**Background**

Builders of assembly machines need a compact air-driven rotary actuator to swing grippers, gates and workpieces through a quarter turn. Units stand side by side, so only the ends are free for connections and adjustment.

**Goals**

- Swing 90°, each end adjustable by ±5° from outside.
- Torque 5.3 N·m at 0.5 MPa and 10.6 N·m at 1.0 MPa.
- Turn 0.0026 kg·m² at 450°/s. Carry a balanced 11 kg (0.02 kg·m²) at 160°/s.
- No rotary play at either end of the swing under air.
- Shaft loads: 98 N sideways at the middle of the drive square, 108 N downward.
- Factory cost below 80 euros at 6,000 a year.

**Constraints**

- Filtered, dry air at 0.1 to 1.0 MPa, proof 1.5 MPa; indoors, 5 to 60 °C.
- Both air connections on one end, for R 1/8 taper fittings.
- Customers' round 4 mm magnetic switches must fit and move without opening the unit.
- At most 170 mm long, 90 mm wide and 42 mm high without the shaft; at most 1.6 kg.
- Shaft 15 g6, tip 36 mm above the top face, ending in a square 11 mm across flats and 15 mm long. Centring boss 32 h9, 3 mm high.
- Top face: two M10 threads 76 mm apart, in line with the shaft along the length, also usable with M8 screws from below; four M6 on 55 × 16 mm; a 5 H9 slot 33.5 mm from the shaft at 45°. Underside: a 5 H9 hole 20 mm from the shaft.
- The maker is a mid-sized pneumatics firm with machining, gear cutting, grinding, presses and assembly. Its suppliers cover castings, forgings, extrusions, sintered parts, plastics, rubber, sheet metal, heat treatment, coatings and catalogue parts.

**Design reasoning**

**What the loads ask for**

The two inertia cases set the stopping energy. At 450°/s (7.85 rad/s), ½ × 0.0026 × 7.85² = 0.080 J. At 160°/s, ½ × 0.02 × 2.79² = 0.078 J. I design for 0.081 J with 1.0 MPa still pushing. This hard stop, not the steady torque, sizes the teeth and bearings.

**Turning air into torque beside the mounting holes**

| Option | Sized at the brief's limits | Result |
|---|---|---|
| Single vane on a 20 mm hub | A 26 mm high chamber needs a 31.7 mm radius; the M10 holes begin at 33 mm | 1.3 mm of wall; rejected |
| One rack, same pinion | 35.4 mm bore | Tooth play remains at the stops; rejected |
| Two racks, air at one end of each bore | About 33 mm bores even with a larger pinion; 2 × 33 + 15 mm web + 13 mm side walls = 94 mm | Too wide; rejected |
| Two racks, all four chambers used | 25 mm bores, 40 mm apart | Chosen |

Each piston gives 491 mm² × 0.5 MPa = 245 N. Two of them at a 12 mm pitch radius give 5.9 N·m. Allowing a tenth for friction leaves 5.3 N·m, and 10.6 N·m at 1.0 MPa.

At a stop, one rack rests while the other keeps pushing, which closes the tooth play. It stays closed until a load pulls back with more than one rack's torque, 2.9 N·m at 0.5 MPa before friction.

**Two ports, four chambers**

Each port must feed two diagonally opposite chambers. Outside pipes would use the space between neighbouring units. Instead, each port opens into the near end of its own bore, and a 2.5 mm duct in the port cover crosses to a passage on the other side of the body. At the far end, an angled drilling in the adjuster cover leads the air down into the bore.

A plate with two cups roofs the ducts and closes the bores. It is 3 mm thick in a 2.9 mm pocket, so the cover screws clamp it firmly to the body.

At 450°/s the racks move at 94 mm/s. Together they draw 2 × 491 × 94 = 92 cm³/s, or 19 m/s through the 2.5 mm feed hole.

**Pinion, racks and the hard stop**

The pinion has module 1.5 and 16 teeth, shifted by 0.3, which avoids undercut and thickens the roots. A separate pinion with a standard 5 mm key would keep under 1 mm of metal above its keyway, so the teeth are cut on the shaft. A 90° swing moves each rack 18.85 mm.

I estimate 2.6 kN on the stopped rack's teeth, still to be tested. The flank pressure is 0.418 × √(2,770 × 200,000 / (19 × 4.1)) ≈ 1,100 MPa. A hardenable rack steel would bear this easily, but it is magnetic and would disturb the switches. Cold-drawn 303 with 500 MPa proof stress should bear about 1,150 MPa, too thin a margin on an estimated force to show that the flanks last. That force must be measured before release; unless it is clearly lower, the racks need a stronger non-magnetic steel.

Two sealed 6902 bearings stand 30.3 mm apart. The stopped rack's 2.6 kN and the driving rack's 0.49 kN act the same way. With the separating and outside loads, the lower bearing sees about 1.8 kN against a 2.26 kN static rating.

The lower bearing is pressed into the body, and the shaft slips into it. The upper one is pressed onto the shaft and slips into its retainer. No assembly force passes through the balls.

**Setting the angle from the free end**

A stop arm on the shaft would spare the teeth but occupy the customer's mounting face. I put an M10 × 1 set screw on each bore axis instead. One turn moves that end of the swing 4.8°. At rest it carries up to 982 N. A sunk thread-seal washer and a lock nut keep it tight.

**Keeping the side faces useful**

Two grooves per side take the switches, which slide in through slots in the port cover. A magnet sits in the back of each piston. The long sides carry no ports or screws.

**Materials and processes at 6,000 a year**

| Piece | Material | Process and what it asks |
|---|---|---|
| Body | 6063-T6 | Extruded, bored, milled, honed, hard anodised with the lower bearing's seat masked; constant side profile |
| Adjuster and port covers | 6061-T6 | Milled from flat bar, anodised |
| Air plate | A380 | Die-cast with draft, machined from the cup side |
| Plate seal | NBR | Compression moulded in one piece |
| Rack pistons | Stainless 303 | Turned, milled, teeth cut |
| Wear rings | Acetal | Injection moulded, split |
| Seal retainers | 5052-H32 | Stamped |
| Pinion shaft | 42CrMo4 | Turned, hobbed, induction hardened, ground |
| Bearing retainer | 6061-T6 | Turned, drilled, anodised |
| Label ring | PET | Die-cut |
| Lock nuts | C10C | Cold formed, tapped, plated |

Cost decides the body. Milling it from solid means cutting four undercut grooves and drilling two 3 mm holes through 107 mm. An extrusion brings both with the profile.

Bearings, O-rings, U-cups, magnets, screws, push-on rings, thread seals, balls and socket caps are bought. The seals are nitrile, which suits dry air at 5 to 60 °C. There are no cables inside. Air hoses leave the port end, as do the switch leads.

**Assembly without cutting a seal**

1. Press the lower bearing into the body.
2. Fit each piston with its magnet, wear rings and adjuster-end seal, then slide it in from that end. Add the other seal, its retainer and push-on ring from the port end. No seal crosses the pinion opening.
3. Hold both racks with a gauge on their head flats and lower the shaft in with its bearing. One tooth wrong means 22.5°.
4. Fit the bearing retainer, its four screws and the label.
5. Fit the port cover with its plate and seals, then the adjuster cover.
6. Add the stop screws, seals and nuts. Set the angle, lock, cap and proof-test.

For service, the label peels off. With the retainer removed, the shaft lifts out without a puller.

**Check against the brief**

| Target | Verdict |
|---|---|
| 90°, ±5° at each end | Met; at widest trim the piston clears the adjuster cover by 1.0 mm, and its seal retainer the air plate by 0.8 mm |
| 5.3 and 10.6 N·m | Calculated with a tenth lost to friction; to be tested |
| 450°/s; 11 kg at 160°/s | Energy within 0.081 J with outside throttles set; speed and stop life to be tested |
| No rotary play at the stops | Met up to one rack's torque |
| 98 N and 108 N | Met; 98 N gives 198 N at the upper bearing, rated 2.26 kN, and the 0.7 mm thrust ledge sees 23 MPa in bending, against about 160 MPa proof stress |
| 0.1 to 1.0 MPa, 1.5 MPa proof | Leakage, low-pressure running and proof to be tested |
| 5 to 60 °C | Seals, guide rings and the lower bearing's seat suit it, still to be tested under load at 60 °C. There the lower bearing's seat grows 28 × 40 × 11×10⁻⁶ = 0.012 mm more than the bearing, and the press fit is only 0.010 mm, so the outer ring comes loose. The loosest M7 fit, 0.009 mm, becomes 0.021 mm, within the 0.030 mm of an H7 slip fit. That is enough here: both stops load the ring from the same side, and it is trapped between its ledge and the pinion. The upper seat, H7 when cold, opens to 0.042 mm at most: if its ring creeps in that test, the seat needs a tighter fit |
| One-end ports, R 1/8 | Met: two Rp 1/8 threads, 7.5 mm deep |
| 4 mm switches | Fit met: 4.3 mm grooves; switching points to be tested |
| 170 × 90 × 42 mm | Met: 153.2 × 78 × 40 mm with the boss, stops backed out |
| 1.6 kg | Met: about 1.4 kg |
| Shaft, boss and mounting sizes | Met: shaft 14.99 mm, within g6; coated boss and pin holes mid-tolerance; lengths and spacings as asked |
| 80 euros | Not costed, so open until all parts are quoted at 6,000 a year; the extruded body, cast plate and bought seals serve it |

The rack flanks are the weakest point, followed by bearing margin in a hard stop. There are no cushions, so badly set throttles can overload both. This stays open: the stop tests must yield throttle limits for the manual, or cushions must be added. The M6 drillings leave about 1.1 mm above the bores, and the lower bearing's seat clears them by only 0.1 mm at its top edge, which still needs a tolerance sum. The pinion room breathes past the shaft, which suits clean indoor use only; the buyer must be asked about dust, which would call for a shaft seal. The lock nut is a special part.

design.py (build123d, millimetres) builds the pieces and their assembly, and ends with product, the parts list, where each made piece names the folder of its shop programs. Its other words: bodies: what moves as one, the first standing still; joins: how the copies of a body hold; joints: a tree, each at 0 in the pose drawn; after: joints that move first; flexible: thin and springy; stops: copies that meet at the end of a range; couples: gears, screws, belts and cables; order: each copy with the way it comes from, and how far; show: about six seconds of the product at work; stands: false if it is held, hung or bolted down; mounted: what a wall, door or bench holds; yearly: how many are made in a year; spec: the ratings, loads, sizes and flows of such a product; drives: what moves each axis; tools: tool points with their payload.

FILE: design.py
"""Compact twin-rack pneumatic rotary actuator: size 40, 90 degrees, square shaft end."""

from math import acos, cos, pi, radians, sin, tan

from build123d import *


SIDES = (-1, 1)
UP = (Align.CENTER, Align.CENTER, Align.MIN)
DOWN = (Align.CENTER, Align.CENTER, Align.MAX)

# Block. On its end faces, places are (across, above mid-height).
BODY_L, WIDTH, HEIGHT, COVER_T = 107, 78, 37, 16
MID = HEIGHT / 2
CORNER_R, EDGE = 0.4, 0.3  # least corner of an extrusion, and the usual broken edge
BORE_Y = 20
BORE_D = 25  # H7 over the coat
HONED_D = BORE_D + 0.035  # the hard coat closes the honed bore by 0.025
BORES = [(side * BORE_Y, 0) for side in SIDES]
SPIGOT_D = BORE_D - 0.1  # pilots of cover and plate in the bores

# Long sides: grooves for round 4 mm position switches, a lightening channel between them
GROOVE_PITCH, GROOVE_D, GROOVE_MOUTH, GROOVE_INSET = 13, 4.3, 3.5, 2.3
CHANNEL_W, CHANNEL_DEPTH = 5.5, 3
LEAD_SLOT_W, LEAD_SLOT_INSET = 4.5, 2.5
RECESS_H, RECESS_DEPTH = 16.5, 2.5

# Threads: (major diameter, pitch)
M2_5, M3, M6, M10, M10_FINE = (2.5, 0.45), (3, 0.5), (6, 1), (10, 1.5), (10, 1)
RC_1_8 = (9.728, 0.907)  # ISO 7-1 Rc 1/8 at its gauge plane, tapped parallel (Rp 1/8)
CARBIDE_POINT, JIG_POINT, FLAT_POINT = 140, 118, 180  # drill points
RUN_ON, TAP_CHAMFER = 1.7, 0.2  # a tap drill runs on for RUN_ON pitches

# Cover screws ISO 4762 M6 x 20
SCREW_EDGE, SCREW_Y = 5.5, 33
TOP_SCREW = (0, MID - SCREW_EDGE)
SCREWS = [TOP_SCREW, *[(side * SCREW_Y, SCREW_EDGE - MID) for side in SIDES]]
NOTCH_W, NOTCH_DEPTH = 10.5, 6
SCREW_L, SCREW_HOLE, SCREW_TAP_DEPTH = 20, 6.4, 12.5  # 10 deep in the body; the top threads run out into the M10 holes, their screws end short of these

# Mounting faces
MOUNT_PITCH = 76
MOUNTS = [(side * MOUNT_PITCH / 2, 0) for side in SIDES]
MOUNT_CBORE_D, MOUNT_CBORE_DEPTH = 14, 8.6  # for ISO 4762 M8 heads from below
SMALL_PITCH_X, SMALL_PITCH_Y = 55, 16
SMALL_DEPTH = 7
SMALL_MOUNTS = [(a * SMALL_PITCH_X / 2, b * SMALL_PITCH_Y / 2) for a in SIDES for b in SIDES]
PIN_D, PIN_DEPTH = 5, 3.5  # 5 H9, for an ISO 2338 pin
PIN_MILLED_D = PIN_D + 0.04  # the hard coat closes slot and hole to the middle of H9
PIN_SLOT_R, PIN_SLOT_ANGLE, PIN_SLOT_TRAVEL = 33.5, 45, 2
LOWER_PIN = (20, 0)

# Shaft (15 g6, with an 11 mm drive square) and its two sealed 6902 bearings.
SHAFT_D, SHAFT_OUT = 15, 36
SQUARE_AF, SQUARE_D, SQUARE_L = 11, 14, 15
SHAFT_TOP = HEIGHT + SHAFT_OUT
SHAFT_END, SHAFT_CHAMFER, SHOULDER_D, RELIEF_W, RELIEF_D = 0.5, 0.5, 17.5, 1.5, 14.5
SHAFT_FREE_D, JOURNAL_D = SHAFT_D - 0.01, SHAFT_D + 0.005  # g6, which slips into the lower bearing; k5 in the upper one
BEARING_D, BEARING_W, INNER_RING_D, OUTER_RING_BORE = 28, 7, 19.2, 19.7
LOWER_SEAT_D, UPPER_SEAT_D = BEARING_D - 0.01, BEARING_D + 0.01  # M7 in the body; H7 in the retainer, which slips on cold
LOWER_BEARING_Z, UPPER_BEARING_Z = 0.7, 31  # the lower ring lies just under the bores, on a ledge that bears only the thrust
CAVITY_D, CAVITY_Z = 29, LOWER_BEARING_Z + BEARING_W  # room of the pinion
RING_RELIEF_D, RING_RELIEF_DEPTH, SHAFT_HOLE = 25, 0.5, 15.5  # clear of inner ring and shaft
END_FLOAT = 0.2  # body, shaft and retainer may each be 0.05 off

# Bearing retainer with its centring boss (32 h9)
RETAINER_D, RETAINER_DEPTH, BOSS_D, BOSS_H = 48, 4, 32, 3
BOSS_TURNED_D = BOSS_D - 0.04  # anodising brings the boss to the middle of h9
RETAINER_Z = HEIGHT - RETAINER_DEPTH
RETAINER_PLAY, LABEL_T, LABEL_GAP = 0.04, 0.25, 0.3
FLANGE_T = RETAINER_DEPTH - LABEL_T
NECK_D, NECK_H, NECK_PLAY = 32, 1.5, 0.25  # carries the bearing's seat on below the flange
NECK_ROOM_D, NECK_ROOM_Z = NECK_D + 2 * NECK_PLAY, RETAINER_Z - NECK_H - NECK_PLAY
UPPER_SEAT_TOP = UPPER_BEARING_Z + BEARING_W + END_FLOAT - RETAINER_Z
RETAINER_SCREW_R, RETAINER_SCREW_ANGLE = 20, 18  # over the web between the bores
RETAINER_SCREWS = [(a * RETAINER_SCREW_R * cos(radians(RETAINER_SCREW_ANGLE)), b * RETAINER_SCREW_R * sin(radians(RETAINER_SCREW_ANGLE))) for a in SIDES for b in SIDES]
RETAINER_HOLE, RETAINER_CBORE_D, RETAINER_CBORE_DEPTH, RETAINER_TAP_DEPTH = 3.4, 6, 2.5, 7.6

# Pinion and racks
MODULE, TEETH, SHIFT, PRESSURE_ANGLE, BACKLASH = 1.5, 16, 0.3, 20, 0.06
FACE_W, TOOTH_CHAMFER, ROOT_FILLET, WEB_FILLET, RACK_GAPS = 19, 1, 0.45, 1, 9  # the pinion is as wide as a rack's tooth
PITCH_R = MODULE * TEETH / 2
TIP_R, ROOT_R = PITCH_R + MODULE * (SHIFT + 1), PITCH_R + MODULE * (SHIFT - 1.25)
RACK_PITCH = pi * MODULE
RACK_LINE = BORE_Y - PITCH_R - SHIFT * MODULE
RACK_FLAT, RACK_FLAT_L = RACK_LINE + MODULE, 46
SWING, TRIM = 90, 5  # each adjuster moves its end of the swing by TRIM degrees either way
TRAVEL_PER_DEGREE = radians(PITCH_R)
STROKE, TRIM_STROKE = SWING * TRAVEL_PER_DEGREE, TRIM * TRAVEL_PER_DEGREE

# Pistons, measured from their middle
PISTON_L, PISTON_D, PISTON_CHAMFER = 80, 24.4, 0.5
STOP_RECESS_D, STOP_RECESS_DEPTH = 12, 2.5  # its floor meets the adjusting bolt
TIMING_FLAT_L = 2  # on the head, level with the tooth tips: the setting gauge clocks the rack by it
SEAL_AT, SEAL_GROOVE_D, SEAL_GROOVE_W, SEAL_W, SEAL_LIP = 32.5, 19, 3.5, 3.25, 0.3  # U-cup 25 x 19 x 3.25
WEAR_AT, WEAR_GROOVE_D, WEAR_GROOVE_W = 27, 22, 3
WEAR_D, WEAR_W, WEAR_SPLIT = BORE_D - 0.2, 2.8, 1.5
STUB_D, STUB_AT, CENTRE_HOLE_D = 12, SEAL_AT + SEAL_GROOVE_W, 4
WASHER_D, WASHER_HOLE, WASHER_T = 24, 12.2, 1.2
CLIP_D, CLIP_BORE, CLIP_T, CLIP_DISH = 17.8, 11.8, 0.3, 0.6
MAGNET_D, MAGNET_T = 6, 3
MAGNET_POCKET_L, MAGNET_POCKET_W, MAGNET_FLOOR = 9.2, 3.2, 5.5

# Air ways
PORT_PITCH, PORT_TAP_DEPTH, PORT_DEPTH = 45, 7.5, 9.5
PORT_CORE_D = 8.6  # the tap drill of ISO 7-1 Rp 1/8, whose full crests seal on a taper fitting
PORTS = [(side * PORT_PITCH / 2, 0) for side in SIDES]
PASSAGE_Y, PASSAGE_H = 31.5, 13
PASSAGES = [(side * PASSAGE_Y, PASSAGE_H) for side in SIDES]
PASSAGE_D = 3  # the least void of an extrusion
FEED_D = 2.5
CORD, GASKET_DEPTH, BORE_GASKET_SEAT, PASSAGE_GASKET_SEAT = 1, 0.75, 27.5, 5.2  # O-rings of the adjuster end
PLATE_CORD, PLATE_GLAND, PLATE_GASKET_SEAT = 1.5, 1.1, 6.2  # O-rings of the port end, squeezed by 27%, 16% at the least
BORE_LEAD_ANGLE, CUP_LEAD = 30, 0.6
CROSS_Z, CROSS_TILT, CROSS_OVERRUN = 4.5, 10, 1
CROSS_MOUTH_Y = PASSAGE_Y - (PASSAGE_H + MID) * tan(radians(CROSS_TILT))
CROSS_DEPTH = (PASSAGE_H + MID) / cos(radians(CROSS_TILT)) + CROSS_OVERRUN
FAR_FEEDS = [(side * (PASSAGE_Y - PASSAGE_H * tan(radians(CROSS_TILT))), 0) for side in SIDES]
BALL_D, BALL_SEAT_D, BALL_SEAT_DEPTH, BALL_AT = 4, 3.95, 5, 4  # the ball is pressed home on the passage's rim
COVER_SPIGOT_H, SPIGOT_CHAMFER = 2, 0.5

# Air plate and the crossover under it
PLATE_T, PLATE_GAP, PLATE_DRAFT, PLATE_NOTCH_W, PLATE_CORNER_R = 3, 0.2, 2, 8.6, 3.5
PLATE_PROUD = 0.1  # it stands out of its pocket, so that the cover's screws clamp it to the body
POCKET_DEPTH = PLATE_T - PLATE_PROUD
CUP_H, CUP_BORE, CUP_DRAFT, CUP_FILLET = 5, 19, 5, 1
CUP_GROOVE_D, CUP_GROOVE_AT, CUP_GROOVE_W, CUP_GASKET_BORE = BORE_D - 2 * PLATE_GLAND, 1.5, 2, 22.5  # each cup seals radially in its bore
DUCT_W, DUCT_DEPTH, DUCT_BEND_R = 2.5, 2.5, 5
LOW_DUCT_R, LOW_DUCT_WRAP, HIGH_DUCT_H, HIGH_DUCT_KNEE = 9.8, 111, 4.2, -4
BEAD_OFFSET, BEAD_W, BEAD_H, BEAD_GROOVE_W, BEAD_GROOVE_DEPTH = 3, 1.2, 1.6, 2, 1.2
BEAD_TIE = ((10, BEAD_OFFSET - LOW_DUCT_R), (10, HIGH_DUCT_H - BEAD_OFFSET))
POCKET_MARGIN = 4.5
PLATE_SCREW, PLATE_HOLE, PLATE_TAP_DEPTH = (0, -2.8), 2.9, 6
PLATE_HEAD_ROOM_D, PLATE_HEAD_ROOM_DEPTH = 6, 2.5

# Angle adjusters, M10 x 1
NUT_AF, NUT_L, ADJUSTER_OUT = 14, 10.2, 13
NUT_CHAMFER = 0.3  # a forming die fills no sharp corner
ADJUSTER_L, ADJUSTER_POINT, SOCKET_AF, SOCKET_DEPTH = 35, 1.5, 5, 6  # DIN 913
ADJUSTER_CHAMFER = 0.8  # leaves a groove under the cap's rim for a fingernail
CAP_T, CAP_PLUG_L, CAP_PLUG_D, CAP_WALL, CAP_BARB = 0.6, 3.5, 4.8, 0.7, 0.3  # a flat cap shuts the key socket
BONDED_D, BONDED_RING_BORE, BONDED_T, BONDED_SEAT_D, BONDED_SEAT_DEPTH = 14, 12, 2, 14.1, 1.9
LIP_BORE, LIP_W, LIP_BEAD_D, LIP_PROUD = 8.6, 1.5, 11, 0.15  # the bore is under the thread's root of 8.77, the bead outside the countersinks
STOP_X = STOP_RECESS_DEPTH - (PISTON_L + STROKE) / 2
TRIM_TURN, NUT_TURN = 360 * TRIM_STROKE / M10_FINE[1], 450  # degrees of the key, and of the spanner that frees it


# Features that several pieces share

def half_section(*points):
    """A closed outline of (radius, height) points, ready to revolve about Z."""
    with BuildSketch(Plane.XZ) as section:
        Polygon(*points, align=None)
    return section.sketch


def drill_point(d, point=CARBIDE_POINT):
    return d / 2 * tan(radians(90 - point / 2))


def tap_drill(thread):
    return round((thread[0] - thread[1]) * 20) / 20


def drilled_hole(d, depth, point=CARBIDE_POINT):
    """The room of a blind drilled hole, from z = 0 down."""
    with BuildPart() as hole:
        revolve(half_section((0, 0), (d / 2, 0), (d / 2, -depth), (0, -depth - drill_point(d, point))), Axis.Z)
    return hole.part


def tapped_hole(thread, depth, point=CARBIDE_POINT):
    """The room of a blind tapped hole, from z = 0 down: chamfer, thread and the drill's run-on."""
    r = thread[0] / 2
    with BuildPart() as hole:
        revolve(half_section((0, 0), (r + TAP_CHAMFER, 0), (r, -TAP_CHAMFER), (r, -depth), (0, -depth)), Axis.Z)
        add(drilled_hole(tap_drill(thread), depth + RUN_ON * thread[1], point))
    return hole.part


def side_grooves():
    """The switch grooves and lightening channels of the body's profile."""
    with BuildSketch() as grooves:
        with GridLocations(WIDTH - 2 * GROOVE_INSET, GROOVE_PITCH, 2, 2):
            Circle(GROOVE_D / 2)
        with GridLocations(WIDTH, GROOVE_PITCH, 2, 2):
            Rectangle(2 * GROOVE_INSET, GROOVE_MOUTH)
        with GridLocations(WIDTH, 0, 2, 1):
            RectangleRounded(2 * CHANNEL_DEPTH, CHANNEL_W, CORNER_R)
    return grooves.sketch


def cover_blank():
    """Both covers: joint face on z = 0, three screw holes, their heads in open notches."""
    with BuildPart() as blank:
        with BuildSketch():
            RectangleRounded(WIDTH, HEIGHT, CORNER_R)
            with Locations(*SCREWS):
                Circle(SCREW_HOLE / 2, mode=Mode.SUBTRACT)
        extrude(amount=COVER_T)
        with BuildSketch(Plane.XY.offset(COVER_T)):
            with Locations(*[(y, MID if h > 0 else -MID) for y, h in SCREWS]):
                SlotCenterToCenter(2 * SCREW_EDGE, NOTCH_W, rotation=90)
        extrude(amount=-NOTCH_DEPTH, mode=Mode.SUBTRACT)
    return blank.part


def cross_drilling(side):
    """Mouth of a cross-drilling in the adjuster cover's underside; z points out of the hole."""
    tilt = radians(CROSS_TILT)
    return Plane((side * CROSS_MOUTH_Y, -MID, CROSS_Z), x_dir=(0, 0, 1), z_dir=(-side * sin(tilt), -cos(tilt), 0))


def duct_wrap():
    """The lower duct's way round the back bore's feed hole and up to the back passage."""
    with BuildLine() as way:
        bend = CenterArc(BORES[1], LOW_DUCT_R, -90, LOW_DUCT_WRAP)
        TangentArc(bend @ 1, PASSAGES[1], tangent=bend % 1)
    return way.line


def duct_lines():
    """Centre lines of the crossover: each port's feed hole to the passage on the other side."""
    with BuildLine() as low:
        FilletPolyline(BORES[0], (LOW_DUCT_R - BORE_Y, -LOW_DUCT_R), (BORE_Y, -LOW_DUCT_R), radius=DUCT_BEND_R)
        add(duct_wrap())
    with BuildLine() as high:
        FilletPolyline(BORES[1], (BORE_Y - HIGH_DUCT_H, HIGH_DUCT_H), (HIGH_DUCT_KNEE, HIGH_DUCT_H), PASSAGES[0], radius=DUCT_BEND_R)
    return low.wire(), high.wire()


def duct_bands(half_width):
    with BuildSketch() as bands:
        for line in duct_lines():
            make_face(line.offset_2d(half_width).edges())
    return bands.sketch


def bead_outline(width):
    """A loop round each duct and a tie between the two."""
    with BuildSketch() as bead:
        add(duct_bands(BEAD_OFFSET + width / 2))
        add(duct_bands(BEAD_OFFSET - width / 2), mode=Mode.SUBTRACT)
        (y, low), (_, high) = BEAD_TIE
        with Locations((y, (low + high) / 2)):
            Rectangle(width, high - low)
    return bead.sketch


def plate_outline(gap):
    """The port cover's pocket, or with a gap the plate that lies in it."""
    with BuildSketch() as outline:
        with BuildLine():
            add(duct_wrap())
            mirror(about=Plane.YZ)
            Line((-BORE_Y, -LOW_DUCT_R), (BORE_Y, -LOW_DUCT_R))
            Line(*PASSAGES)
        make_face()
        offset(amount=POCKET_MARGIN - gap)
        with Locations((0, MID)):
            SlotCenterToCenter(2 * SCREW_EDGE, PLATE_NOTCH_W + 2 * gap, rotation=90, mode=Mode.SUBTRACT)
        fillet(outline.vertices().group_by(Axis.Y)[-1].filter_by(lambda v: abs(v.X) < PLATE_NOTCH_W), PLATE_CORNER_R - gap)
    return outline.sketch


def pinion_gap():
    """One involute tooth space, centred on +X."""
    alpha = radians(PRESSURE_ANGLE)
    base_r, outer_r = PITCH_R * cos(alpha), TIP_R + MODULE / 4
    half_gap = (RACK_PITCH / 2 - 2 * SHIFT * MODULE * tan(alpha) + BACKLASH) / (2 * PITCH_R) - (tan(alpha) - alpha)

    def flank(r):
        roll = acos(min(base_r / r, 1))
        angle = half_gap + tan(roll) - roll
        return r * cos(angle), r * sin(angle)

    with BuildSketch() as gap:
        with BuildLine():
            Line(flank(ROOT_R), flank(base_r))
            Spline(*[flank(base_r + (outer_r - base_r) * (k / 6) ** 2) for k in range(7)])
            mirror(about=Plane.XZ)
            for x, y in (flank(ROOT_R), flank(outer_r)):
                Line((x, -y), (x, y))
        make_face()
        fillet(gap.vertices().group_by(Axis.X)[0], ROOT_FILLET)
    return gap.sketch


# Made pieces

def make_body():
    """The middle of the underside is its origin."""
    ends = [Plane((side * BODY_L / 2, 0, MID), x_dir=(0, side, 0), z_dir=(side, 0, 0)) for side in SIDES]
    top, under = Plane.XY.offset(HEIGHT), Plane((0, 0, 0), x_dir=(1, 0, 0), z_dir=(0, 0, -1))
    lead_slope = tan(radians(BORE_LEAD_ANGLE))
    with BuildPart() as body:
        with BuildSketch(ends[1]):
            RectangleRounded(WIDTH, HEIGHT, CORNER_R)
        extrude(amount=-BODY_L)
        chamfer(body.faces().filter_by(Axis.X).edges(), EDGE)
        with BuildSketch(ends[1]):
            add(side_grooves())
            with Locations(*BORES):
                Circle(HONED_D / 2)
            with Locations(*PASSAGES):
                Circle(PASSAGE_D / 2)
        extrude(amount=-BODY_L, mode=Mode.SUBTRACT)
        # End faces: gasket seats, lead-ins for the seals, cover screws
        with Locations(ends[0]):
            with Locations(*BORES):
                Cylinder(BORE_GASKET_SEAT / 2, GASKET_DEPTH, align=DOWN, mode=Mode.SUBTRACT)
                with Locations((0, 0, -GASKET_DEPTH)):
                    Cone(HONED_D / 2, HONED_D / 2 + EDGE, EDGE / lead_slope, align=DOWN, mode=Mode.SUBTRACT)
            with Locations(*PASSAGES):
                Cylinder(PASSAGE_GASKET_SEAT / 2, GASKET_DEPTH, align=DOWN, mode=Mode.SUBTRACT)
        with Locations(ends[1]):
            with Locations(*BORES):
                Cone(HONED_D / 2, HONED_D / 2 + CUP_LEAD, CUP_LEAD / lead_slope, align=DOWN, mode=Mode.SUBTRACT)
            with Locations(*PASSAGES):
                Cylinder(PLATE_GASKET_SEAT / 2, PLATE_GLAND, align=DOWN, mode=Mode.SUBTRACT)
            with Locations(PLATE_SCREW):
                Cylinder(PLATE_HEAD_ROOM_D / 2, PLATE_HEAD_ROOM_DEPTH, align=DOWN, mode=Mode.SUBTRACT)
        with Locations(*ends):
            with Locations(*SCREWS):
                add(tapped_hole(M6, SCREW_TAP_DEPTH), mode=Mode.SUBTRACT)
        # Shaft axis: retainer recess, pinion room, lower bearing seat
        revolve(half_section(
            (0, HEIGHT), (RETAINER_D / 2 + EDGE, HEIGHT), (RETAINER_D / 2, HEIGHT - EDGE), (RETAINER_D / 2, RETAINER_Z),
            (NECK_ROOM_D / 2, RETAINER_Z), (NECK_ROOM_D / 2, NECK_ROOM_Z), (CAVITY_D / 2, NECK_ROOM_Z), (CAVITY_D / 2, CAVITY_Z),
            (LOWER_SEAT_D / 2 + EDGE, CAVITY_Z), (LOWER_SEAT_D / 2, CAVITY_Z - EDGE), (LOWER_SEAT_D / 2, LOWER_BEARING_Z),
            (RING_RELIEF_D / 2, LOWER_BEARING_Z), (RING_RELIEF_D / 2, 0), (0, 0)), Axis.Z, mode=Mode.SUBTRACT)
        with Locations(*[(x, y, RETAINER_Z) for x, y in RETAINER_SCREWS]):
            add(tapped_hole(M3, RETAINER_TAP_DEPTH), mode=Mode.SUBTRACT)
        # Mounting holes and locating features
        with Locations(top):
            with Locations(*MOUNTS):
                CounterSinkHole(M10[0] / 2, M10[0] / 2 + TAP_CHAMFER, HEIGHT, counter_sink_angle=90)
            with Locations(*SMALL_MOUNTS):
                add(tapped_hole(M6, SMALL_DEPTH), mode=Mode.SUBTRACT)
        with BuildSketch(top):
            with PolarLocations(PIN_SLOT_R, 1, PIN_SLOT_ANGLE):
                SlotCenterToCenter(PIN_SLOT_TRAVEL, PIN_MILLED_D)
        extrude(amount=-PIN_DEPTH, mode=Mode.SUBTRACT)
        with Locations(under):
            with Locations(*MOUNTS):
                Cylinder(MOUNT_CBORE_D / 2, MOUNT_CBORE_DEPTH, align=DOWN, mode=Mode.SUBTRACT)
            with Locations(LOWER_PIN):
                Cylinder(PIN_MILLED_D / 2, PIN_DEPTH, align=DOWN, mode=Mode.SUBTRACT)
    return body.part


def make_adjuster_cover():
    """Two spigots locate it in the bores; it carries the stops and turns the air into the far chambers."""
    with BuildPart() as cover:
        add(cover_blank())
        with GridLocations(WIDTH, 0, 2, 1):
            Box(2 * RECESS_DEPTH, RECESS_H, COVER_T, align=UP, mode=Mode.SUBTRACT)
        with Locations(*BORES):
            Cylinder(SPIGOT_D / 2, COVER_SPIGOT_H, align=DOWN)
        chamfer(cover.edges().group_by(Axis.Z)[0], SPIGOT_CHAMFER)
        with Locations(*[(y, h, COVER_T) for y, h in BORES]):
            CounterBoreHole(M10_FINE[0] / 2, BONDED_SEAT_D / 2, BONDED_SEAT_DEPTH, COVER_T + COVER_SPIGOT_H)
            with Locations((0, 0, -BONDED_SEAT_DEPTH)):
                Cone(M10_FINE[0] / 2, M10_FINE[0] / 2 + TAP_CHAMFER, TAP_CHAMFER, align=DOWN, mode=Mode.SUBTRACT)
        # Air comes in from the body's passage, down the cross-drilling and out through the spigot
        with Locations(*[Location((y, h, 0), (180, 0, 0)) for y, h in PASSAGES]):
            add(drilled_hole(PASSAGE_D, CROSS_Z + CROSS_OVERRUN), mode=Mode.SUBTRACT)
        with Locations(*[Location((y, h, -COVER_SPIGOT_H), (180, 0, 0)) for y, h in FAR_FEEDS]):
            add(drilled_hole(FEED_D, COVER_SPIGOT_H + CROSS_Z), mode=Mode.SUBTRACT)
        with Locations(*[cross_drilling(side).offset(1) for side in SIDES]):
            add(drilled_hole(PASSAGE_D, CROSS_DEPTH + 1, JIG_POINT), mode=Mode.SUBTRACT)
            add(drilled_hole(BALL_SEAT_D, BALL_SEAT_DEPTH + 1, JIG_POINT), mode=Mode.SUBTRACT)
    return cover.part


def make_port_cover():
    """Holds both ports, and in its pocket the ducts that cross the two circuits over."""
    floor = Plane.XY.offset(POCKET_DEPTH)
    with BuildPart() as cover:
        add(cover_blank())
        with BuildSketch():
            with GridLocations(WIDTH, GROOVE_PITCH, 2, 2):
                SlotCenterToCenter(2 * LEAD_SLOT_INSET, LEAD_SLOT_W)
        extrude(amount=COVER_T, mode=Mode.SUBTRACT)
        extrude(plate_outline(0), POCKET_DEPTH, dir=(0, 0, 1), mode=Mode.SUBTRACT)
        with BuildSketch(floor):
            add(duct_bands(DUCT_W / 2))
        extrude(amount=DUCT_DEPTH, mode=Mode.SUBTRACT)
        with BuildSketch(floor):
            add(bead_outline(BEAD_GROOVE_W))
        extrude(amount=BEAD_GROOVE_DEPTH, mode=Mode.SUBTRACT)
        with Locations(Location((*PLATE_SCREW, POCKET_DEPTH), (180, 0, 0))):
            add(tapped_hole(M2_5, PLATE_TAP_DEPTH), mode=Mode.SUBTRACT)
        with Locations(*[(y, h, COVER_T) for y, h in PORTS]):
            CounterSinkHole(RC_1_8[0] / 2, RC_1_8[0] / 2 + EDGE, PORT_TAP_DEPTH, counter_sink_angle=90)
            Hole(PORT_CORE_D / 2, PORT_DEPTH)
        with Locations(*[(y, h, POCKET_DEPTH) for y, h in BORES]):
            Cylinder(FEED_D / 2, COVER_T - PORT_DEPTH - POCKET_DEPTH, align=UP, mode=Mode.SUBTRACT)
    return cover.part


def cup_hollow():
    """The cored hollow of a plate's cup, which clears the piston's stub; its floor lies on z = 0."""
    with BuildPart() as hollow:
        Cone(CUP_BORE / 2, CUP_BORE / 2 - CUP_H * tan(radians(CUP_DRAFT)), CUP_H, align=DOWN)
        fillet(hollow.edges().group_by(Axis.Z)[-1], CUP_FILLET)
    return hollow.part


def make_air_plate():
    """Roofs the ducts and closes the bores; its cups carry their O-rings and locate the port cover."""
    with BuildPart() as plate:
        with BuildSketch(Plane.XY.offset(PLATE_T)):
            add(plate_outline(PLATE_GAP))
        extrude(amount=-PLATE_T, taper=PLATE_DRAFT)
        with Locations(*BORES):
            Cylinder(SPIGOT_D / 2, CUP_H, align=DOWN)
        chamfer(plate.edges().group_by(Axis.Z)[0], SPIGOT_CHAMFER)
        with BuildSketch(Plane.XY.offset(-CUP_GROOVE_AT)):
            with Locations(*BORES):
                Circle(BORE_D / 2)
                Circle(CUP_GROOVE_D / 2, mode=Mode.SUBTRACT)
        extrude(amount=-CUP_GROOVE_W, mode=Mode.SUBTRACT)
        with Locations(*BORES):
            add(cup_hollow(), mode=Mode.SUBTRACT)
        with Locations(*BORES, *PASSAGES):
            Hole(FEED_D / 2)
        with Locations(PLATE_SCREW):
            Hole(PLATE_HOLE / 2)
    return plate.part


def make_plate_seal():
    """Drawn free: the plate squeezes it by a quarter."""
    with BuildPart() as seal:
        extrude(bead_outline(BEAD_W), BEAD_H, dir=(0, 0, 1))
    return seal.part


def make_rack_piston():
    """Axis along Z, the stub toward the ports at +Z, teeth on +X."""
    flank = tan(radians(PRESSURE_ANGLE))
    half_gap, depth = (RACK_PITCH / 2 + BACKLASH) / 2, 1.25 * MODULE
    with BuildPart() as piston:
        with Locations((0, 0, -PISTON_L / 2)):
            Cylinder(PISTON_D / 2, PISTON_L / 2 + SEAL_AT, align=UP)
            Cylinder(SEAL_GROOVE_D / 2, PISTON_L / 2 + STUB_AT, align=UP)
            Cylinder(STUB_D / 2, PISTON_L, align=UP)
        rims = piston.edges().filter_by(GeomType.CIRCLE).group_by(Axis.Z)
        chamfer(rims[0] + rims[-1], PISTON_CHAMFER)
        chamfer(piston.edges().filter_by(GeomType.CIRCLE).filter_by_position(Axis.Z, STUB_AT - 0.1, STUB_AT + 0.1).sort_by(SortBy.RADIUS)[-1], EDGE)
        with Locations((0, 0, PISTON_L / 2)):
            Cone(0, CENTRE_HOLE_D / 2, CENTRE_HOLE_D / 2 / tan(radians(30)), align=DOWN, mode=Mode.SUBTRACT)
        with Locations((0, 0, -PISTON_L / 2)):
            Cylinder(STOP_RECESS_D / 2, STOP_RECESS_DEPTH, align=UP, mode=Mode.SUBTRACT)
        with BuildSketch(Plane.XZ):
            with Locations((SEAL_GROOVE_D / 2, -STUB_AT)):
                Rectangle(PISTON_D, SEAL_GROOVE_W, align=Align.MIN)
            with Locations((WEAR_GROOVE_D / 2, WEAR_AT), (WEAR_GROOVE_D / 2, -WEAR_AT - WEAR_GROOVE_W)):
                Rectangle(PISTON_D, WEAR_GROOVE_W, align=Align.MIN)
        revolve(axis=Axis.Z, mode=Mode.SUBTRACT)
        with BuildSketch(Plane.XZ):
            with Locations((RACK_FLAT, 0)):
                Rectangle(PISTON_D, RACK_FLAT_L, align=(Align.MIN, Align.CENTER))
            with Locations((RACK_FLAT, -PISTON_L / 2)):
                Rectangle(PISTON_D, TIMING_FLAT_L, align=Align.MIN)
            with GridLocations(0, RACK_PITCH, 1, RACK_GAPS):
                Polygon((RACK_LINE - depth, depth * flank - half_gap), (RACK_FLAT, -half_gap - MODULE * flank),
                        (RACK_FLAT, half_gap + MODULE * flank), (RACK_LINE - depth, half_gap - depth * flank), align=None)
        extrude(amount=PISTON_D / 2, both=True, mode=Mode.SUBTRACT)
        with BuildSketch(Plane.YZ.offset(-MAGNET_FLOOR)):
            SlotOverall(MAGNET_POCKET_L, MAGNET_POCKET_W)
        extrude(amount=-PISTON_D / 2, mode=Mode.SUBTRACT)
    return piston.part


def make_wear_ring():
    """Split, to spring into its groove; it carries the side force of the teeth."""
    with BuildPart() as ring:
        with BuildSketch():
            Circle(WEAR_D / 2)
            Circle(WEAR_GROOVE_D / 2, mode=Mode.SUBTRACT)
            Rectangle(WEAR_SPLIT, WEAR_D, align=(Align.CENTER, Align.MIN), mode=Mode.SUBTRACT)
        extrude(amount=WEAR_W)
    return ring.part


def make_seal_retainer():
    """Closes the seal's groove at the stub end of a piston."""
    with BuildPart() as washer:
        Cylinder(WASHER_D / 2, WASHER_T, align=UP)
        Hole(WASHER_HOLE / 2)
    return washer.part


def make_pinion_shaft():
    """Heights count from the body's underside; a tooth stands square to each flat."""
    low, high, step = MID - FACE_W / 2, MID + FACE_W / 2, SHAFT_TOP - SQUARE_L
    free, journal, relief, shoulder = SHAFT_FREE_D / 2, JOURNAL_D / 2, RELIEF_D / 2, SHOULDER_D / 2
    with BuildPart() as shaft:
        revolve(half_section(
            (0, SHAFT_END), (free - SHAFT_CHAMFER, SHAFT_END), (free, SHAFT_END + SHAFT_CHAMFER),
            (free, CAVITY_Z - RELIEF_W), (relief, CAVITY_Z - RELIEF_W), (relief, CAVITY_Z), (shoulder, CAVITY_Z), (shoulder, low),
            (TIP_R - TOOTH_CHAMFER, low), (TIP_R, low + TOOTH_CHAMFER), (TIP_R, high - TOOTH_CHAMFER), (TIP_R - TOOTH_CHAMFER, high),
            (shoulder, high), (shoulder, UPPER_BEARING_Z), (relief, UPPER_BEARING_Z), (relief, UPPER_BEARING_Z + RELIEF_W), (journal, UPPER_BEARING_Z + RELIEF_W),
            (journal, UPPER_BEARING_Z + BEARING_W), (free, UPPER_BEARING_Z + BEARING_W + 1),
            (free, step - EDGE), (SQUARE_D / 2, step), (SQUARE_D / 2, SHAFT_TOP), (0, SHAFT_TOP)), Axis.Z)
        fillet(shaft.edges().filter_by(GeomType.CIRCLE).filter_by(lambda e: abs(e.radius - shoulder) < 0.01 and low - EDGE < e.center().Z < high + EDGE), WEB_FILLET)
        with BuildSketch(Plane.XY.offset(step)):
            Circle(SHAFT_D)
            Rectangle(SQUARE_AF, SQUARE_AF, mode=Mode.SUBTRACT)
        extrude(amount=SQUARE_L, mode=Mode.SUBTRACT)
        chamfer(shaft.edges().group_by(Axis.Z)[-1], EDGE)
        with BuildSketch(Plane.XY.offset(low)):
            with PolarLocations(0, TEETH, 180 / TEETH):
                add(pinion_gap())
        extrude(amount=FACE_W, mode=Mode.SUBTRACT)
    return shaft.part


def make_bearing_retainer():
    """The flange's underside lies on z = 0."""
    rim, top, seat = (RETAINER_D - RETAINER_PLAY) / 2, RETAINER_DEPTH + BOSS_H, UPPER_SEAT_TOP
    with BuildPart() as retainer:
        revolve(half_section(
            (UPPER_SEAT_D / 2 + EDGE, -NECK_H), (NECK_D / 2 - EDGE, -NECK_H), (NECK_D / 2, EDGE - NECK_H), (NECK_D / 2, 0),
            (rim - EDGE, 0), (rim, EDGE), (rim, FLANGE_T), (BOSS_TURNED_D / 2, FLANGE_T),
            (BOSS_TURNED_D / 2, top - EDGE), (BOSS_TURNED_D / 2 - EDGE, top), (SHAFT_HOLE / 2, top),
            (SHAFT_HOLE / 2, seat + RING_RELIEF_DEPTH), (RING_RELIEF_D / 2, seat + RING_RELIEF_DEPTH),
            (RING_RELIEF_D / 2, seat), (UPPER_SEAT_D / 2, seat), (UPPER_SEAT_D / 2, EDGE - NECK_H)), Axis.Z)
        with Locations(*[(x, y, FLANGE_T) for x, y in RETAINER_SCREWS]):
            CounterBoreHole(RETAINER_HOLE / 2, RETAINER_CBORE_D / 2, RETAINER_CBORE_DEPTH, FLANGE_T)
    return retainer.part


def make_label_ring():
    """Self-adhesive film that covers the retainer's screws, flush with the top face."""
    with BuildPart() as label:
        Cylinder((RETAINER_D - LABEL_GAP) / 2, LABEL_T, align=UP)
        Hole((BOSS_D + LABEL_GAP) / 2)
    return label.part


def make_lock_nut():
    """A plain hexagon, narrower and taller than a stock nut; it clamps the sunken seal washer."""
    corner = NUT_AF / 2 / cos(radians(30))
    with BuildPart() as nut:
        Cylinder(corner, NUT_L, align=UP)
        chamfer(nut.edges().filter_by(GeomType.CIRCLE), NUT_CHAMFER)
        with BuildSketch():
            RegularPolygon(NUT_AF / 2, 6, major_radius=False)
        extrude(amount=NUT_L, mode=Mode.INTERSECT)
        Hole(M10_FINE[0] / 2)
        chamfer(nut.edges().filter_by(GeomType.CIRCLE).group_by(SortBy.RADIUS)[0], TAP_CHAMFER)
    return nut.part


# Bought pieces

def make_adjusting_bolt():
    """DIN 913 set screw; the flat point that stops the piston lies on z = 0."""
    with BuildPart() as bolt:
        Cylinder(M10_FINE[0] / 2, ADJUSTER_L, align=UP)
        chamfer(bolt.edges().group_by(Axis.Z)[0], ADJUSTER_POINT)
        chamfer(bolt.edges().group_by(Axis.Z)[-1], ADJUSTER_CHAMFER)
        with BuildSketch(Plane.XY.offset(ADJUSTER_L)):
            RegularPolygon(SOCKET_AF / 2, 6, major_radius=False)
        extrude(amount=-SOCKET_DEPTH, mode=Mode.SUBTRACT)
    return bolt.part


def make_seal_washer():
    """The thread seal's steel ring, on which the nut lands."""
    with BuildPart() as washer:
        Cylinder(BONDED_D / 2, BONDED_T, align=UP)
        Hole(BONDED_RING_BORE / 2)
    return washer.part


def make_seal_washer_lip():
    """The rubber bonded into the ring, drawn free. It is wound on along the thread; under the nut it overfills its room by a twentieth, down to the thread's root."""
    bore, bead, ring, inset = LIP_BORE / 2, LIP_BEAD_D / 2, BONDED_RING_BORE / 2, (BONDED_T - LIP_W) / 2
    with BuildPart() as lip:
        revolve(half_section((bore, inset), (bead, -LIP_PROUD), (ring, inset), (ring, BONDED_T - inset),
                             (bead, BONDED_T + LIP_PROUD), (bore, BONDED_T - inset)), Axis.Z)
    return lip.part


def make_cover_screw():
    """ISO 4762 M6: head 10 x 6, socket 5."""
    with BuildPart() as screw:
        Cylinder(5, 6, align=UP)
        Cylinder(M6[0] / 2, SCREW_L, align=DOWN)
        chamfer(screw.edges().group_by(Axis.Z)[-1], 0.4)
        chamfer(screw.edges().group_by(Axis.Z)[0], 0.6)
        with BuildSketch(Plane.XY.offset(6)):
            RegularPolygon(2.5, 6, major_radius=False, rotation=30)
        extrude(amount=-3.3, mode=Mode.SUBTRACT)
    return screw.part


def pan_screw(thread, length, head_d, head_h):
    """ISO 7045, with its cross recess."""
    d = thread[0]
    with BuildPart() as screw:
        Cylinder(head_d / 2, head_h, align=UP)
        fillet(screw.edges().group_by(Axis.Z)[-1], head_h / 2)
        Cylinder(d / 2, length, align=DOWN)
        chamfer(screw.edges().group_by(Axis.Z)[0], d / 8)
        with BuildSketch(Plane.XY.offset(head_h)):
            Rectangle(d, d / 4)
            Rectangle(d / 4, d)
        extrude(amount=-d / 2, mode=Mode.SUBTRACT)
    return screw.part


def make_retainer_screw():
    return pan_screw(M3, 8, 5.6, 2.4)


def make_plate_screw():
    return pan_screw(M2_5, 8, 5, 2.1)


def make_bearing_inner_ring():
    with BuildPart() as ring:
        Cylinder(INNER_RING_D / 2, BEARING_W, align=UP)
        Hole(SHAFT_D / 2)
    return ring.part


def make_bearing_outer_ring():
    with BuildPart() as ring:
        Cylinder(BEARING_D / 2, BEARING_W, align=UP)
        chamfer(ring.edges().filter_by(GeomType.CIRCLE), EDGE)
        Hole(OUTER_RING_BORE / 2)
    return ring.part


def o_ring(bore, cord):
    with BuildPart() as ring:
        Torus((bore + cord) / 2, cord / 2)
    return ring.part


def make_bore_gasket():
    """It lies against the outer wall of its seat, clear of the bore's lead-in."""
    return o_ring(BORE_GASKET_SEAT - 2 * CORD, CORD)


def make_passage_gasket():
    return o_ring(PASSAGE_D, CORD)


def make_cup_gasket():
    return o_ring(CUP_GASKET_BORE, PLATE_CORD)


def make_plate_gasket():
    return o_ring(PASSAGE_D, PLATE_CORD)


def make_piston_seal():
    """U-cup, drawn free: heel on z = 0, lips toward the air."""
    inner, outer = SEAL_GROOVE_D / 2, BORE_D / 2
    middle = (inner + outer) / 2
    with BuildPart() as seal:
        revolve(half_section(
            (inner, 0), (PISTON_D / 2, 0), (outer + SEAL_LIP, SEAL_W - SEAL_LIP), (outer - 0.5, SEAL_W), (middle + 0.3, 1.4),
            (middle - 0.3, 1.4), (inner + 0.5, SEAL_W), (inner - SEAL_LIP, SEAL_W - SEAL_LIP)), Axis.Z)
    return seal.part


def make_push_on_ring():
    """Self-locking ring for a 12 mm shaft, drawn free: six dished prongs bite into the stub."""
    grip, root = CLIP_BORE / 2, CLIP_D / 2 - 1.2
    with BuildPart() as ring:
        revolve(half_section((root, 0), (CLIP_D / 2, 0), (CLIP_D / 2, CLIP_T), (root, CLIP_T), (grip, CLIP_DISH + CLIP_T), (grip, CLIP_DISH)), Axis.Z)
        with PolarLocations(STUB_D / 2, 6):
            Cylinder(1.6, 4 * CLIP_DISH, mode=Mode.SUBTRACT)
    return ring.part


def make_magnet():
    with BuildPart() as magnet:
        Cylinder(MAGNET_D / 2, MAGNET_T, align=UP)
        chamfer(magnet.edges().filter_by(GeomType.CIRCLE), 0.2)
    return magnet.part


def make_ball_plug():
    with BuildPart() as ball:
        Sphere(BALL_D / 2)
    return ball.part


def make_socket_cap():
    """Drawn free: two barbs on its hollow plug fold against the socket's flats."""
    plug, bore, barb, length = CAP_PLUG_D / 2, CAP_PLUG_D / 2 - CAP_WALL, CAP_PLUG_D / 2 + CAP_BARB, CAP_PLUG_L / 3
    head = M10_FINE[0] / 2 - 0.05
    with BuildPart() as cap:
        revolve(half_section((0, 0), (bore, 0), (bore, -CAP_PLUG_L), (plug, -CAP_PLUG_L), (barb, -2 * length), (plug, -2 * length),
                             (barb, -length), (plug, -length), (plug, 0), (head, 0), (head, CAP_T), (0, CAP_T)), Axis.Z)
    return cap.part

if __name__ == "__main__":
    body, adjuster_cover, port_cover = make_body(), make_adjuster_cover(), make_port_cover()
    air_plate, plate_seal, plate_screw = make_air_plate(), make_plate_seal(), make_plate_screw()
    piston, wear_ring, piston_seal = make_rack_piston(), make_wear_ring(), make_piston_seal()
    seal_retainer, push_on_ring, magnet = make_seal_retainer(), make_push_on_ring(), make_magnet()
    shaft, retainer, label_ring, retainer_screw = make_pinion_shaft(), make_bearing_retainer(), make_label_ring(), make_retainer_screw()
    inner_ring, outer_ring = make_bearing_inner_ring(), make_bearing_outer_ring()
    bolt, lock_nut, socket_cap = make_adjusting_bolt(), make_lock_nut(), make_socket_cap()
    seal_washer, washer_lip = make_seal_washer(), make_seal_washer_lip()
    cover_screw, ball_plug = make_cover_screw(), make_ball_plug()
    bore_gasket, passage_gasket = make_bore_gasket(), make_passage_gasket()
    cup_gasket, plate_gasket = make_cup_gasket(), make_plate_gasket()

    adjuster_end = Plane((-BODY_L / 2, 0, MID), x_dir=(0, -1, 0), z_dir=(-1, 0, 0)).location
    port_end = Plane((BODY_L / 2, 0, MID), x_dir=(0, 1, 0), z_dir=(1, 0, 0)).location
    covers = (adjuster_end, port_end * Pos(0, 0, PLATE_PROUD))
    # At 0 degrees the front rack rests on its adjuster and the back rack stands at the port end
    racks = [Plane((side * STROKE / 2, side * BORE_Y, MID), x_dir=(0, -side, 0), z_dir=(1, 0, 0)).location for side in SIDES]
    stops = [Plane((STOP_X, side * BORE_Y, MID), x_dir=(0, 0, 1), z_dir=(-1, 0, 0)).location for side in SIDES]
    washer_seat = STOP_X + BODY_L / 2 + COVER_T - BONDED_SEAT_DEPTH
    faces = (Rot(180, 0, 0), Rot(0, 0, 0))
    bearings = (Pos(0, 0, LOWER_BEARING_Z), Pos(0, 0, UPPER_BEARING_Z))

    assembly = Compound(children=[
        Location((0, 0, 0)) * body,  # Body-1
        covers[0] * adjuster_cover,  # Adjuster cover-1
        covers[1] * port_cover,  # Port cover-1
        port_end * air_plate,  # Air plate-1
        port_end * Pos(0, 0, PLATE_T + BEAD_GROOVE_DEPTH - BEAD_H) * plate_seal,  # Plate seal-1
        port_end * Pos(PLATE_SCREW) * Rot(180, 0, 0) * plate_screw,  # Plate screw-1
        *[cover * Pos(y, h, COVER_T - NOTCH_DEPTH) * cover_screw for cover in covers for y, h in SCREWS],  # Cover screw
        *[adjuster_end * Pos(y, h, -GASKET_DEPTH / 2) * bore_gasket for y, h in BORES],  # Bore gasket
        *[adjuster_end * Pos(y, h, -GASKET_DEPTH / 2) * passage_gasket for y, h in PASSAGES],  # Passage gasket
        *[port_end * Pos(y, h, -CUP_GROOVE_AT - CUP_GROOVE_W / 2) * cup_gasket for y, h in BORES],  # Cup gasket
        *[port_end * Pos(y, h, -PLATE_GLAND / 2) * plate_gasket for y, h in PASSAGES],  # Plate gasket
        *[adjuster_end * cross_drilling(side).offset(-BALL_AT).location * ball_plug for side in SIDES],  # Ball plug
        *[rack * piston for rack in racks],  # Rack piston
        *[rack * face * Pos(0, 0, WEAR_AT + (WEAR_GROOVE_W - WEAR_W) / 2) * wear_ring for rack in racks for face in faces],  # Wear ring
        *[rack * face * Pos(0, 0, SEAL_AT) * piston_seal for rack in racks for face in faces],  # Piston seal
        *[rack * Pos(0, 0, STUB_AT) * seal_retainer for rack in racks],  # Seal retainer
        *[rack * Pos(0, 0, STUB_AT + WASHER_T) * push_on_ring for rack in racks],  # Push-on ring
        *[rack * Pos(-MAGNET_FLOOR - MAGNET_D / 2, 0, -MAGNET_T / 2) * magnet for rack in racks],  # Magnet
        Location((0, 0, 0)) * shaft,  # Pinion shaft-1
        *[place * inner_ring for place in bearings],  # Bearing inner ring
        *[place * outer_ring for place in bearings],  # Bearing outer ring
        Location((0, 0, RETAINER_Z)) * retainer,  # Bearing retainer-1
        *[Pos(x, y, RETAINER_Z + FLANGE_T - RETAINER_CBORE_DEPTH) * retainer_screw for x, y in RETAINER_SCREWS],  # Retainer screw
        Location((0, 0, RETAINER_Z + FLANGE_T)) * label_ring,  # Label ring-1
        *[stop * bolt for stop in stops],  # Adjusting bolt
        *[stop * Pos(0, 0, washer_seat) * seal_washer for stop in stops],  # Seal washer
        *[stop * Pos(0, 0, washer_seat) * washer_lip for stop in stops],  # Seal washer lip
        *[stop * Pos(0, 0, washer_seat + BONDED_T) * lock_nut for stop in stops],  # Lock nut
        *[stop * Pos(0, 0, ADJUSTER_L) * socket_cap for stop in stops],  # Socket cap
    ])


def copies(piece, *numbers):
    return [f"{piece}-{n}" for n in numbers]


def rack_copies(n):
    return [f"Rack piston-{n}", f"Magnet-{n}", f"Seal retainer-{n}", f"Push-on ring-{n}", *copies("Wear ring", 2 * n - 1, 2 * n), *copies("Piston seal", 2 * n - 1, 2 * n)]


def rack_steps(n, side):
    """Each seal enters the bore heel first from its own end, so no lip crosses the pinion's window."""
    return [
        {"group": f"rack {n}", "steps": [
            {"put": [f"Rack piston-{n}"]},
            {"put": [f"Magnet-{n}"], "from": [0, side, 0], "travel": 12},
            {"put": [f"Wear ring-{2 * n - 1}"], "from": [-1, 0, 0], "travel": 20},
            {"put": [f"Wear ring-{2 * n}"], "from": [1, 0, 0], "travel": 20},
            {"put": [f"Piston seal-{2 * n - 1}"], "from": [-1, 0, 0], "travel": 15},
        ]},
        {"put": [f"@rack {n}"], "from": [-1, 0, 0], "travel": BODY_L},
        *[{"put": [f"{piece}-{k}"], "from": [1, 0, 0], "travel": 35} for piece, k in (("Piston seal", 2 * n), ("Seal retainer", n), ("Push-on ring", n))],
    ]


def adjuster_joints(name, n, side):
    """With the air let off: slacken the nut, lift the cap by its rim, turn the bolt by its socket, lock again at 6 N m."""
    screw = {"type": "screw", "pitch": M10_FINE[1], "at": [STOP_X, side * BORE_Y, MID], "axis": [-1, 0, 0]}
    return [
        {"name": f"{name} adjuster", **screw, "on": "housing", "moves": f"{name} bolt", "range": [-TRIM_TURN, TRIM_TURN],
         "after": {f"{name} lock": NUT_TURN, "swing": SWING / 2}, "holds_by": [f"Lock nut-{n}", f"Seal washer-{n}"]},
        {"name": f"{name} lock", **screw, "on": f"{name} bolt", "moves": f"{name} nut", "range": [0, NUT_TURN], "holds_by": [f"Lock nut-{n}", f"Seal washer-{n}"]},
    ]


def thread(size, start, end, male=False):
    return {"male": male, "d": size[0], "pitch": size[1], "from": list(start), "to": list(end)}


GREY, PLATED = "#9a99a0 anodised aluminium", "#9a99a0 zinc steel"
THREAD_SEAL = "thread-seal washer for M10 x 1, 8.6 x 14 x 2, steel ring with a bonded NBR lip"
ADJUSTERS = (("front", 1, -1), ("back", 2, 1))
WIDEST = {f"{name} adjuster": TRIM_TURN for name, _, _ in ADJUSTERS}
PORT_X = BODY_L / 2 + COVER_T - 1
NEAR_CHAMBER_X, FAR_CHAMBER_X = BODY_L / 2 - 1, COVER_SPIGOT_H - BODY_L / 2 + 1

product = {
    "name": "Compact twin-rack pneumatic rotary actuator, size 40, 90 degrees",
    "yearly": 6000,
    "pieces": {
        "Body": {"folder": "body", "material": "aluminium 6063-T6", "finish": GREY},
        "Adjuster cover": {"folder": "adjuster_cover", "material": "aluminium 6061-T6", "finish": GREY,
                           "threads": [thread(M10_FINE, (y, h, COVER_T - BONDED_SEAT_DEPTH), (y, h, -COVER_SPIGOT_H)) for y, h in BORES]},
        "Port cover": {"folder": "port_cover", "material": "aluminium 6061-T6", "finish": GREY},
        "Air plate": {"folder": "air_plate", "material": "aluminium A380", "finish": "aluminium"},
        "Plate seal": {"folder": "plate_seal", "material": "rubber NBR", "finish": "black rubber"},
        "Rack piston": {"folder": "rack_piston", "material": "stainless steel 303", "finish": "stainless steel"},
        "Wear ring": {"folder": "wear_ring", "material": "acetal (POM)", "finish": "white plastic", "flexible": True},
        "Seal retainer": {"folder": "seal_retainer", "material": "aluminium 5052-H32", "finish": "aluminium"},
        "Pinion shaft": {"folder": "pinion_shaft", "material": "alloy steel 42CrMo4", "finish": "#a4a4a4 steel"},  # from quenched and tempered bar
        "Bearing retainer": {"folder": "bearing_retainer", "material": "aluminium 6061-T6", "finish": GREY},
        "Label ring": {"folder": "label_ring", "material": "PET", "finish": "#9a99a0 plastic"},
        "Lock nut": {"folder": "lock_nut", "material": "cold-heading steel C10C", "finish": PLATED,
                     "threads": [thread(M10_FINE, (0, 0, 0), (0, 0, NUT_L))]},
        "Adjusting bolt": {"bought": "hexagon socket set screw DIN 913, M10 x 1 x 35, flat point, 45H, zinc flake", "material": "alloy steel 42CrMo4", "finish": PLATED, "grams": 18,
                           "threads": [thread(M10_FINE, (0, 0, 0), (0, 0, ADJUSTER_L), male=True)]},
        "Seal washer": {"bought": THREAD_SEAL, "material": "steel DC01", "finish": PLATED, "grams": 0.6},
        "Seal washer lip": {"bought": THREAD_SEAL, "material": "rubber NBR", "finish": "black rubber", "grams": 0.1},
        "Cover screw": {"bought": "ISO4762 M6x20", "finish": "stainless steel"},
        "Retainer screw": {"bought": "ISO7045 M3x8"},
        "Plate screw": {"bought": "ISO7045 M2.5x8"},
        "Bearing inner ring": {"bought": "BEARING 6902"},  # greased, with a seal on each side
        "Bearing outer ring": {"bought": "BEARING 6902"},
        "Bore gasket": {"bought": "ORING 25.5x1", "material": "rubber NBR"},
        "Passage gasket": {"bought": "ORING 3x1", "material": "rubber NBR"},
        "Cup gasket": {"bought": "ORING 22.5x1.5", "material": "rubber NBR"},
        "Plate gasket": {"bought": "ORING 3x1.5", "material": "rubber NBR"},
        "Piston seal": {"bought": "pneumatic U-cup piston seal 25 x 19 x 3.25, NBR", "material": "rubber NBR", "finish": "black rubber", "grams": 0.7},
        "Push-on ring": {"bought": "push-on retaining clip, type CS, for a 12 mm shaft", "material": "stainless spring steel 301", "finish": "stainless steel", "grams": 0.3, "flexible": True},
        "Magnet": {"bought": "MAGNET 6x3"},
        "Ball plug": {"bought": "BALL 4", "finish": "stainless steel"},
        "Socket cap": {"bought": "barbed cover cap for a 5 mm hexagon socket, grey LDPE", "material": "LDPE", "finish": "#9a99a0 plastic", "grams": 0.1, "flexible": True},
    },
    "bodies": {
        "housing": ["Body-1"],
        "shaft": ["Pinion shaft-1", *copies("Bearing inner ring", 1, 2)],
        "front rack": rack_copies(1),
        "back rack": rack_copies(2),
        **{f"{name} bolt": [f"Adjusting bolt-{n}", f"Socket cap-{n}"] for name, n, _ in ADJUSTERS},
        **{f"{name} nut": [f"Lock nut-{n}"] for name, n, _ in ADJUSTERS},
    },
    # The screws are locked with medium thread locker and the balls go in wet with sealant; neither is listed as a join
    "joins": [
        ["Bearing outer ring-1", "Body-1", "press"],  # each bearing is pressed by its one tight ring; the other ring slips, so no force goes through the balls
        ["Bearing inner ring-2", "Pinion shaft-1", "press"],
        ["Label ring-1", "Bearing retainer-1", "glue"],  # self-adhesive: peeled off to reach the screws, and renewed
        *[[f"Ball plug-{n}", "Adjuster cover-1", "press"] for n in (1, 2)],
        *[[f"Socket cap-{n}", f"Adjusting bolt-{n}", "press"] for n in (1, 2)],
        *[[f"Magnet-{n}", f"Rack piston-{n}", "glue"] for n in (1, 2)],
        *[[f"Push-on ring-{n}", f"Rack piston-{n}", "clamp"] for n in (1, 2)],
        *[[f"Wear ring-{n}", f"Rack piston-{(n + 1) // 2}", "snap"] for n in (1, 2, 3, 4)],
    ],
    # As drawn the adjusters stop the swing at 0 and 90 degrees; its range and stops are those with both backed out, 100 degrees
    "joints": [
        {"name": "swing", "type": "hinge", "on": "housing", "moves": "shaft", "at": [0, 0, MID], "axis": [0, 0, 1], "range": [-TRIM, SWING + TRIM], "after": WIDEST},
        {"name": "front stroke", "type": "slide", "on": "housing", "moves": "front rack", "at": [0, -BORE_Y, MID], "axis": [1, 0, 0], "range": [-TRIM_STROKE, STROKE + TRIM_STROKE]},
        {"name": "back stroke", "type": "slide", "on": "housing", "moves": "back rack", "at": [0, BORE_Y, MID], "axis": [1, 0, 0], "range": [-STROKE - TRIM_STROKE, TRIM_STROKE]},
        *[joint for adjuster in ADJUSTERS for joint in adjuster_joints(*adjuster)],
    ],
    "couples": [
        {"follows": "front stroke", "drive": "swing", "ratio": TRAVEL_PER_DEGREE, "between": ["Rack piston-1", "Pinion shaft-1"]},
        {"follows": "back stroke", "drive": "swing", "ratio": -TRAVEL_PER_DEGREE, "between": ["Rack piston-2", "Pinion shaft-1"]},
    ],
    "stops": [
        {"joint": "swing", "at": -TRIM, "between": ["Rack piston-1", "Adjusting bolt-1"]},
        {"joint": "swing", "at": SWING + TRIM, "between": ["Rack piston-2", "Adjusting bolt-2"]},
    ],
    # Supply: air at 0.1 to 1.0 MPa from an outside 5/2 valve; there is no electric part and no cable.
    # The back port swings the shaft to 90 degrees, the front port back to 0.
    # Two 25 mm pistons give 491 N at 0.5 MPa, less a tenth for friction: at the shaft 5.3 N m (10.6 at 1.0 MPa) and 450 degrees a second.
    "drives": [{"joint": "front stroke", "by": ["Body-1", "Rack piston-1"], "rated": 442, "peak": 884, "speed": 94, "brake": False}],
    # The payload is the 108 N of thrust on the upright shaft (98 N across it); the speed is that of a light load.
    # The throttles are set so that a stop takes 0.081 J at most: 0.0026 kg m2 may arrive at 450 degrees a second, 0.02 kg m2 (a compact 11 kg) at 160.
    "tools": [{"on": "Pinion shaft-1", "at": [0, 0, SHAFT_TOP], "payload_kg": 11}],
    "order": [
        {"put": ["Body-1"]},
        {"put": ["Bearing outer ring-1", "Bearing inner ring-1"], "from": [0, 0, 1], "travel": 40},
        *rack_steps(1, -1),
        *rack_steps(2, 1),
        {"group": "shaft", "steps": [
            {"put": ["Pinion shaft-1"]},
            {"put": ["Bearing outer ring-2", "Bearing inner ring-2"], "from": [0, 0, 1], "travel": 45},
        ]},
        # Timing: a gauge plugged into both bores from the adjuster end holds each rack by its flat, at its depth for 0 degrees.
        # The shaft, gripped by its square with the flats along the block, then slips into both racks and the lower bearing without a press.
        {"put": ["@shaft"], "from": [0, 0, 1], "travel": 45},
        {"put": ["Bearing retainer-1"], "from": [0, 0, 1], "travel": 45},
        {"put": copies("Retainer screw", 1, 2, 3, 4), "from": [0, 0, 1], "travel": 20},
        {"put": ["Label ring-1"], "from": [0, 0, 1], "travel": 40},
        {"put": copies("Plate gasket", 1, 2), "from": [1, 0, 0], "travel": 10},
        {"group": "port end", "steps": [
            {"put": ["Port cover-1"]},
            {"put": ["Plate seal-1"], "from": [-1, 0, 0], "travel": 12},
            {"put": ["Air plate-1"], "from": [-1, 0, 0], "travel": 12},
            {"put": ["Plate screw-1"], "from": [-1, 0, 0], "travel": 16},
            {"put": copies("Cup gasket", 1, 2), "from": [-1, 0, 0], "travel": 8},
        ]},
        {"put": ["@port end"], "from": [1, 0, 0], "travel": 20},
        {"put": copies("Cover screw", 4, 5, 6), "from": [1, 0, 0], "travel": 30},
        {"put": [*copies("Bore gasket", 1, 2), *copies("Passage gasket", 1, 2)], "from": [-1, 0, 0], "travel": 10},
        {"group": "adjuster end", "steps": [
            {"put": ["Adjuster cover-1"]},
            *[{"put": [f"Ball plug-{n}"], "from": [0, side * sin(radians(CROSS_TILT)), -cos(radians(CROSS_TILT))], "travel": 10} for n, side in zip((1, 2), SIDES)],
        ]},
        {"put": ["@adjuster end"], "from": [-1, 0, 0], "travel": 20},
        {"put": copies("Cover screw", 1, 2, 3), "from": [-1, 0, 0], "travel": 30},
        {"put": copies("Adjusting bolt", 1, 2), "from": [-1, 0, 0], "travel": 25},
        *[{"put": [f"Seal washer-{n}", f"Seal washer lip-{n}"], "from": [-1, 0, 0], "travel": 18} for n in (1, 2)],
        {"put": copies("Lock nut", 1, 2), "from": [-1, 0, 0], "travel": 18},
        {"put": copies("Socket cap", 1, 2), "from": [-1, 0, 0], "travel": 8},
    ],
    "show": [
        {"move": {"swing": SWING}, "seconds": 1},
        {"move": {"swing": SWING}, "seconds": 0.6},
        {"move": {"swing": 0}, "seconds": 1},
        {"move": {"swing": 0}, "seconds": 0.6},
        {"move": {"swing": SWING}, "seconds": 0.7},
        {"move": {"swing": SWING}, "seconds": 0.6},
        {"move": {"swing": 0}, "seconds": 0.7},
        {"move": {"swing": 0}, "seconds": 0.6},
    ],
    "stands": False,
    "mounted": ["Body-1"],
    "spec": {
        "size": [BODY_L + 2 * COVER_T + PLATE_PROUD + ADJUSTER_OUT, WIDTH, SHAFT_TOP],
        "grams": 1400,
        "mates": [["Port cover-1", "G1/8"], ["Body-1", "M10"], ["Body-1", "M6"]],  # the ports are Rp 1/8, for taper fittings
        "work": [{"drive": "front stroke", "by": "fluid", "out": "swing", "travel": SWING + 2 * TRIM, "newtons": 5300, "rated": 491}],  # both pistons at 0.5 MPa
        "loads": [
            {"on": "Pinion shaft-1", "newtons": 98, "way": [0, 1, 0], "at": [0, 0, SHAFT_TOP - SQUARE_L / 2]},
            {"on": "Pinion shaft-1", "newtons": 108, "way": [0, 0, -1], "at": [0, 0, SHAFT_TOP]},
            {"joint": "swing", "newton_metres": 10.6},
            {"in": "Body-1", "bar": 15},
        ],
        "flows": [
            *[{"of": "air", "bar": 10, "in": [PORT_X, side * PORT_PITCH / 2, MID], "out": [NEAR_CHAMBER_X, side * BORE_Y, MID], "bore": 2} for side in SIDES],
            *[{"of": "air", "bar": 10, "in": [PORT_X, side * PORT_PITCH / 2, MID], "out": [FAR_CHAMBER_X, -side * FAR_FEEDS[1][0], MID], "bore": 2} for side in SIDES],
        ],
    },
}
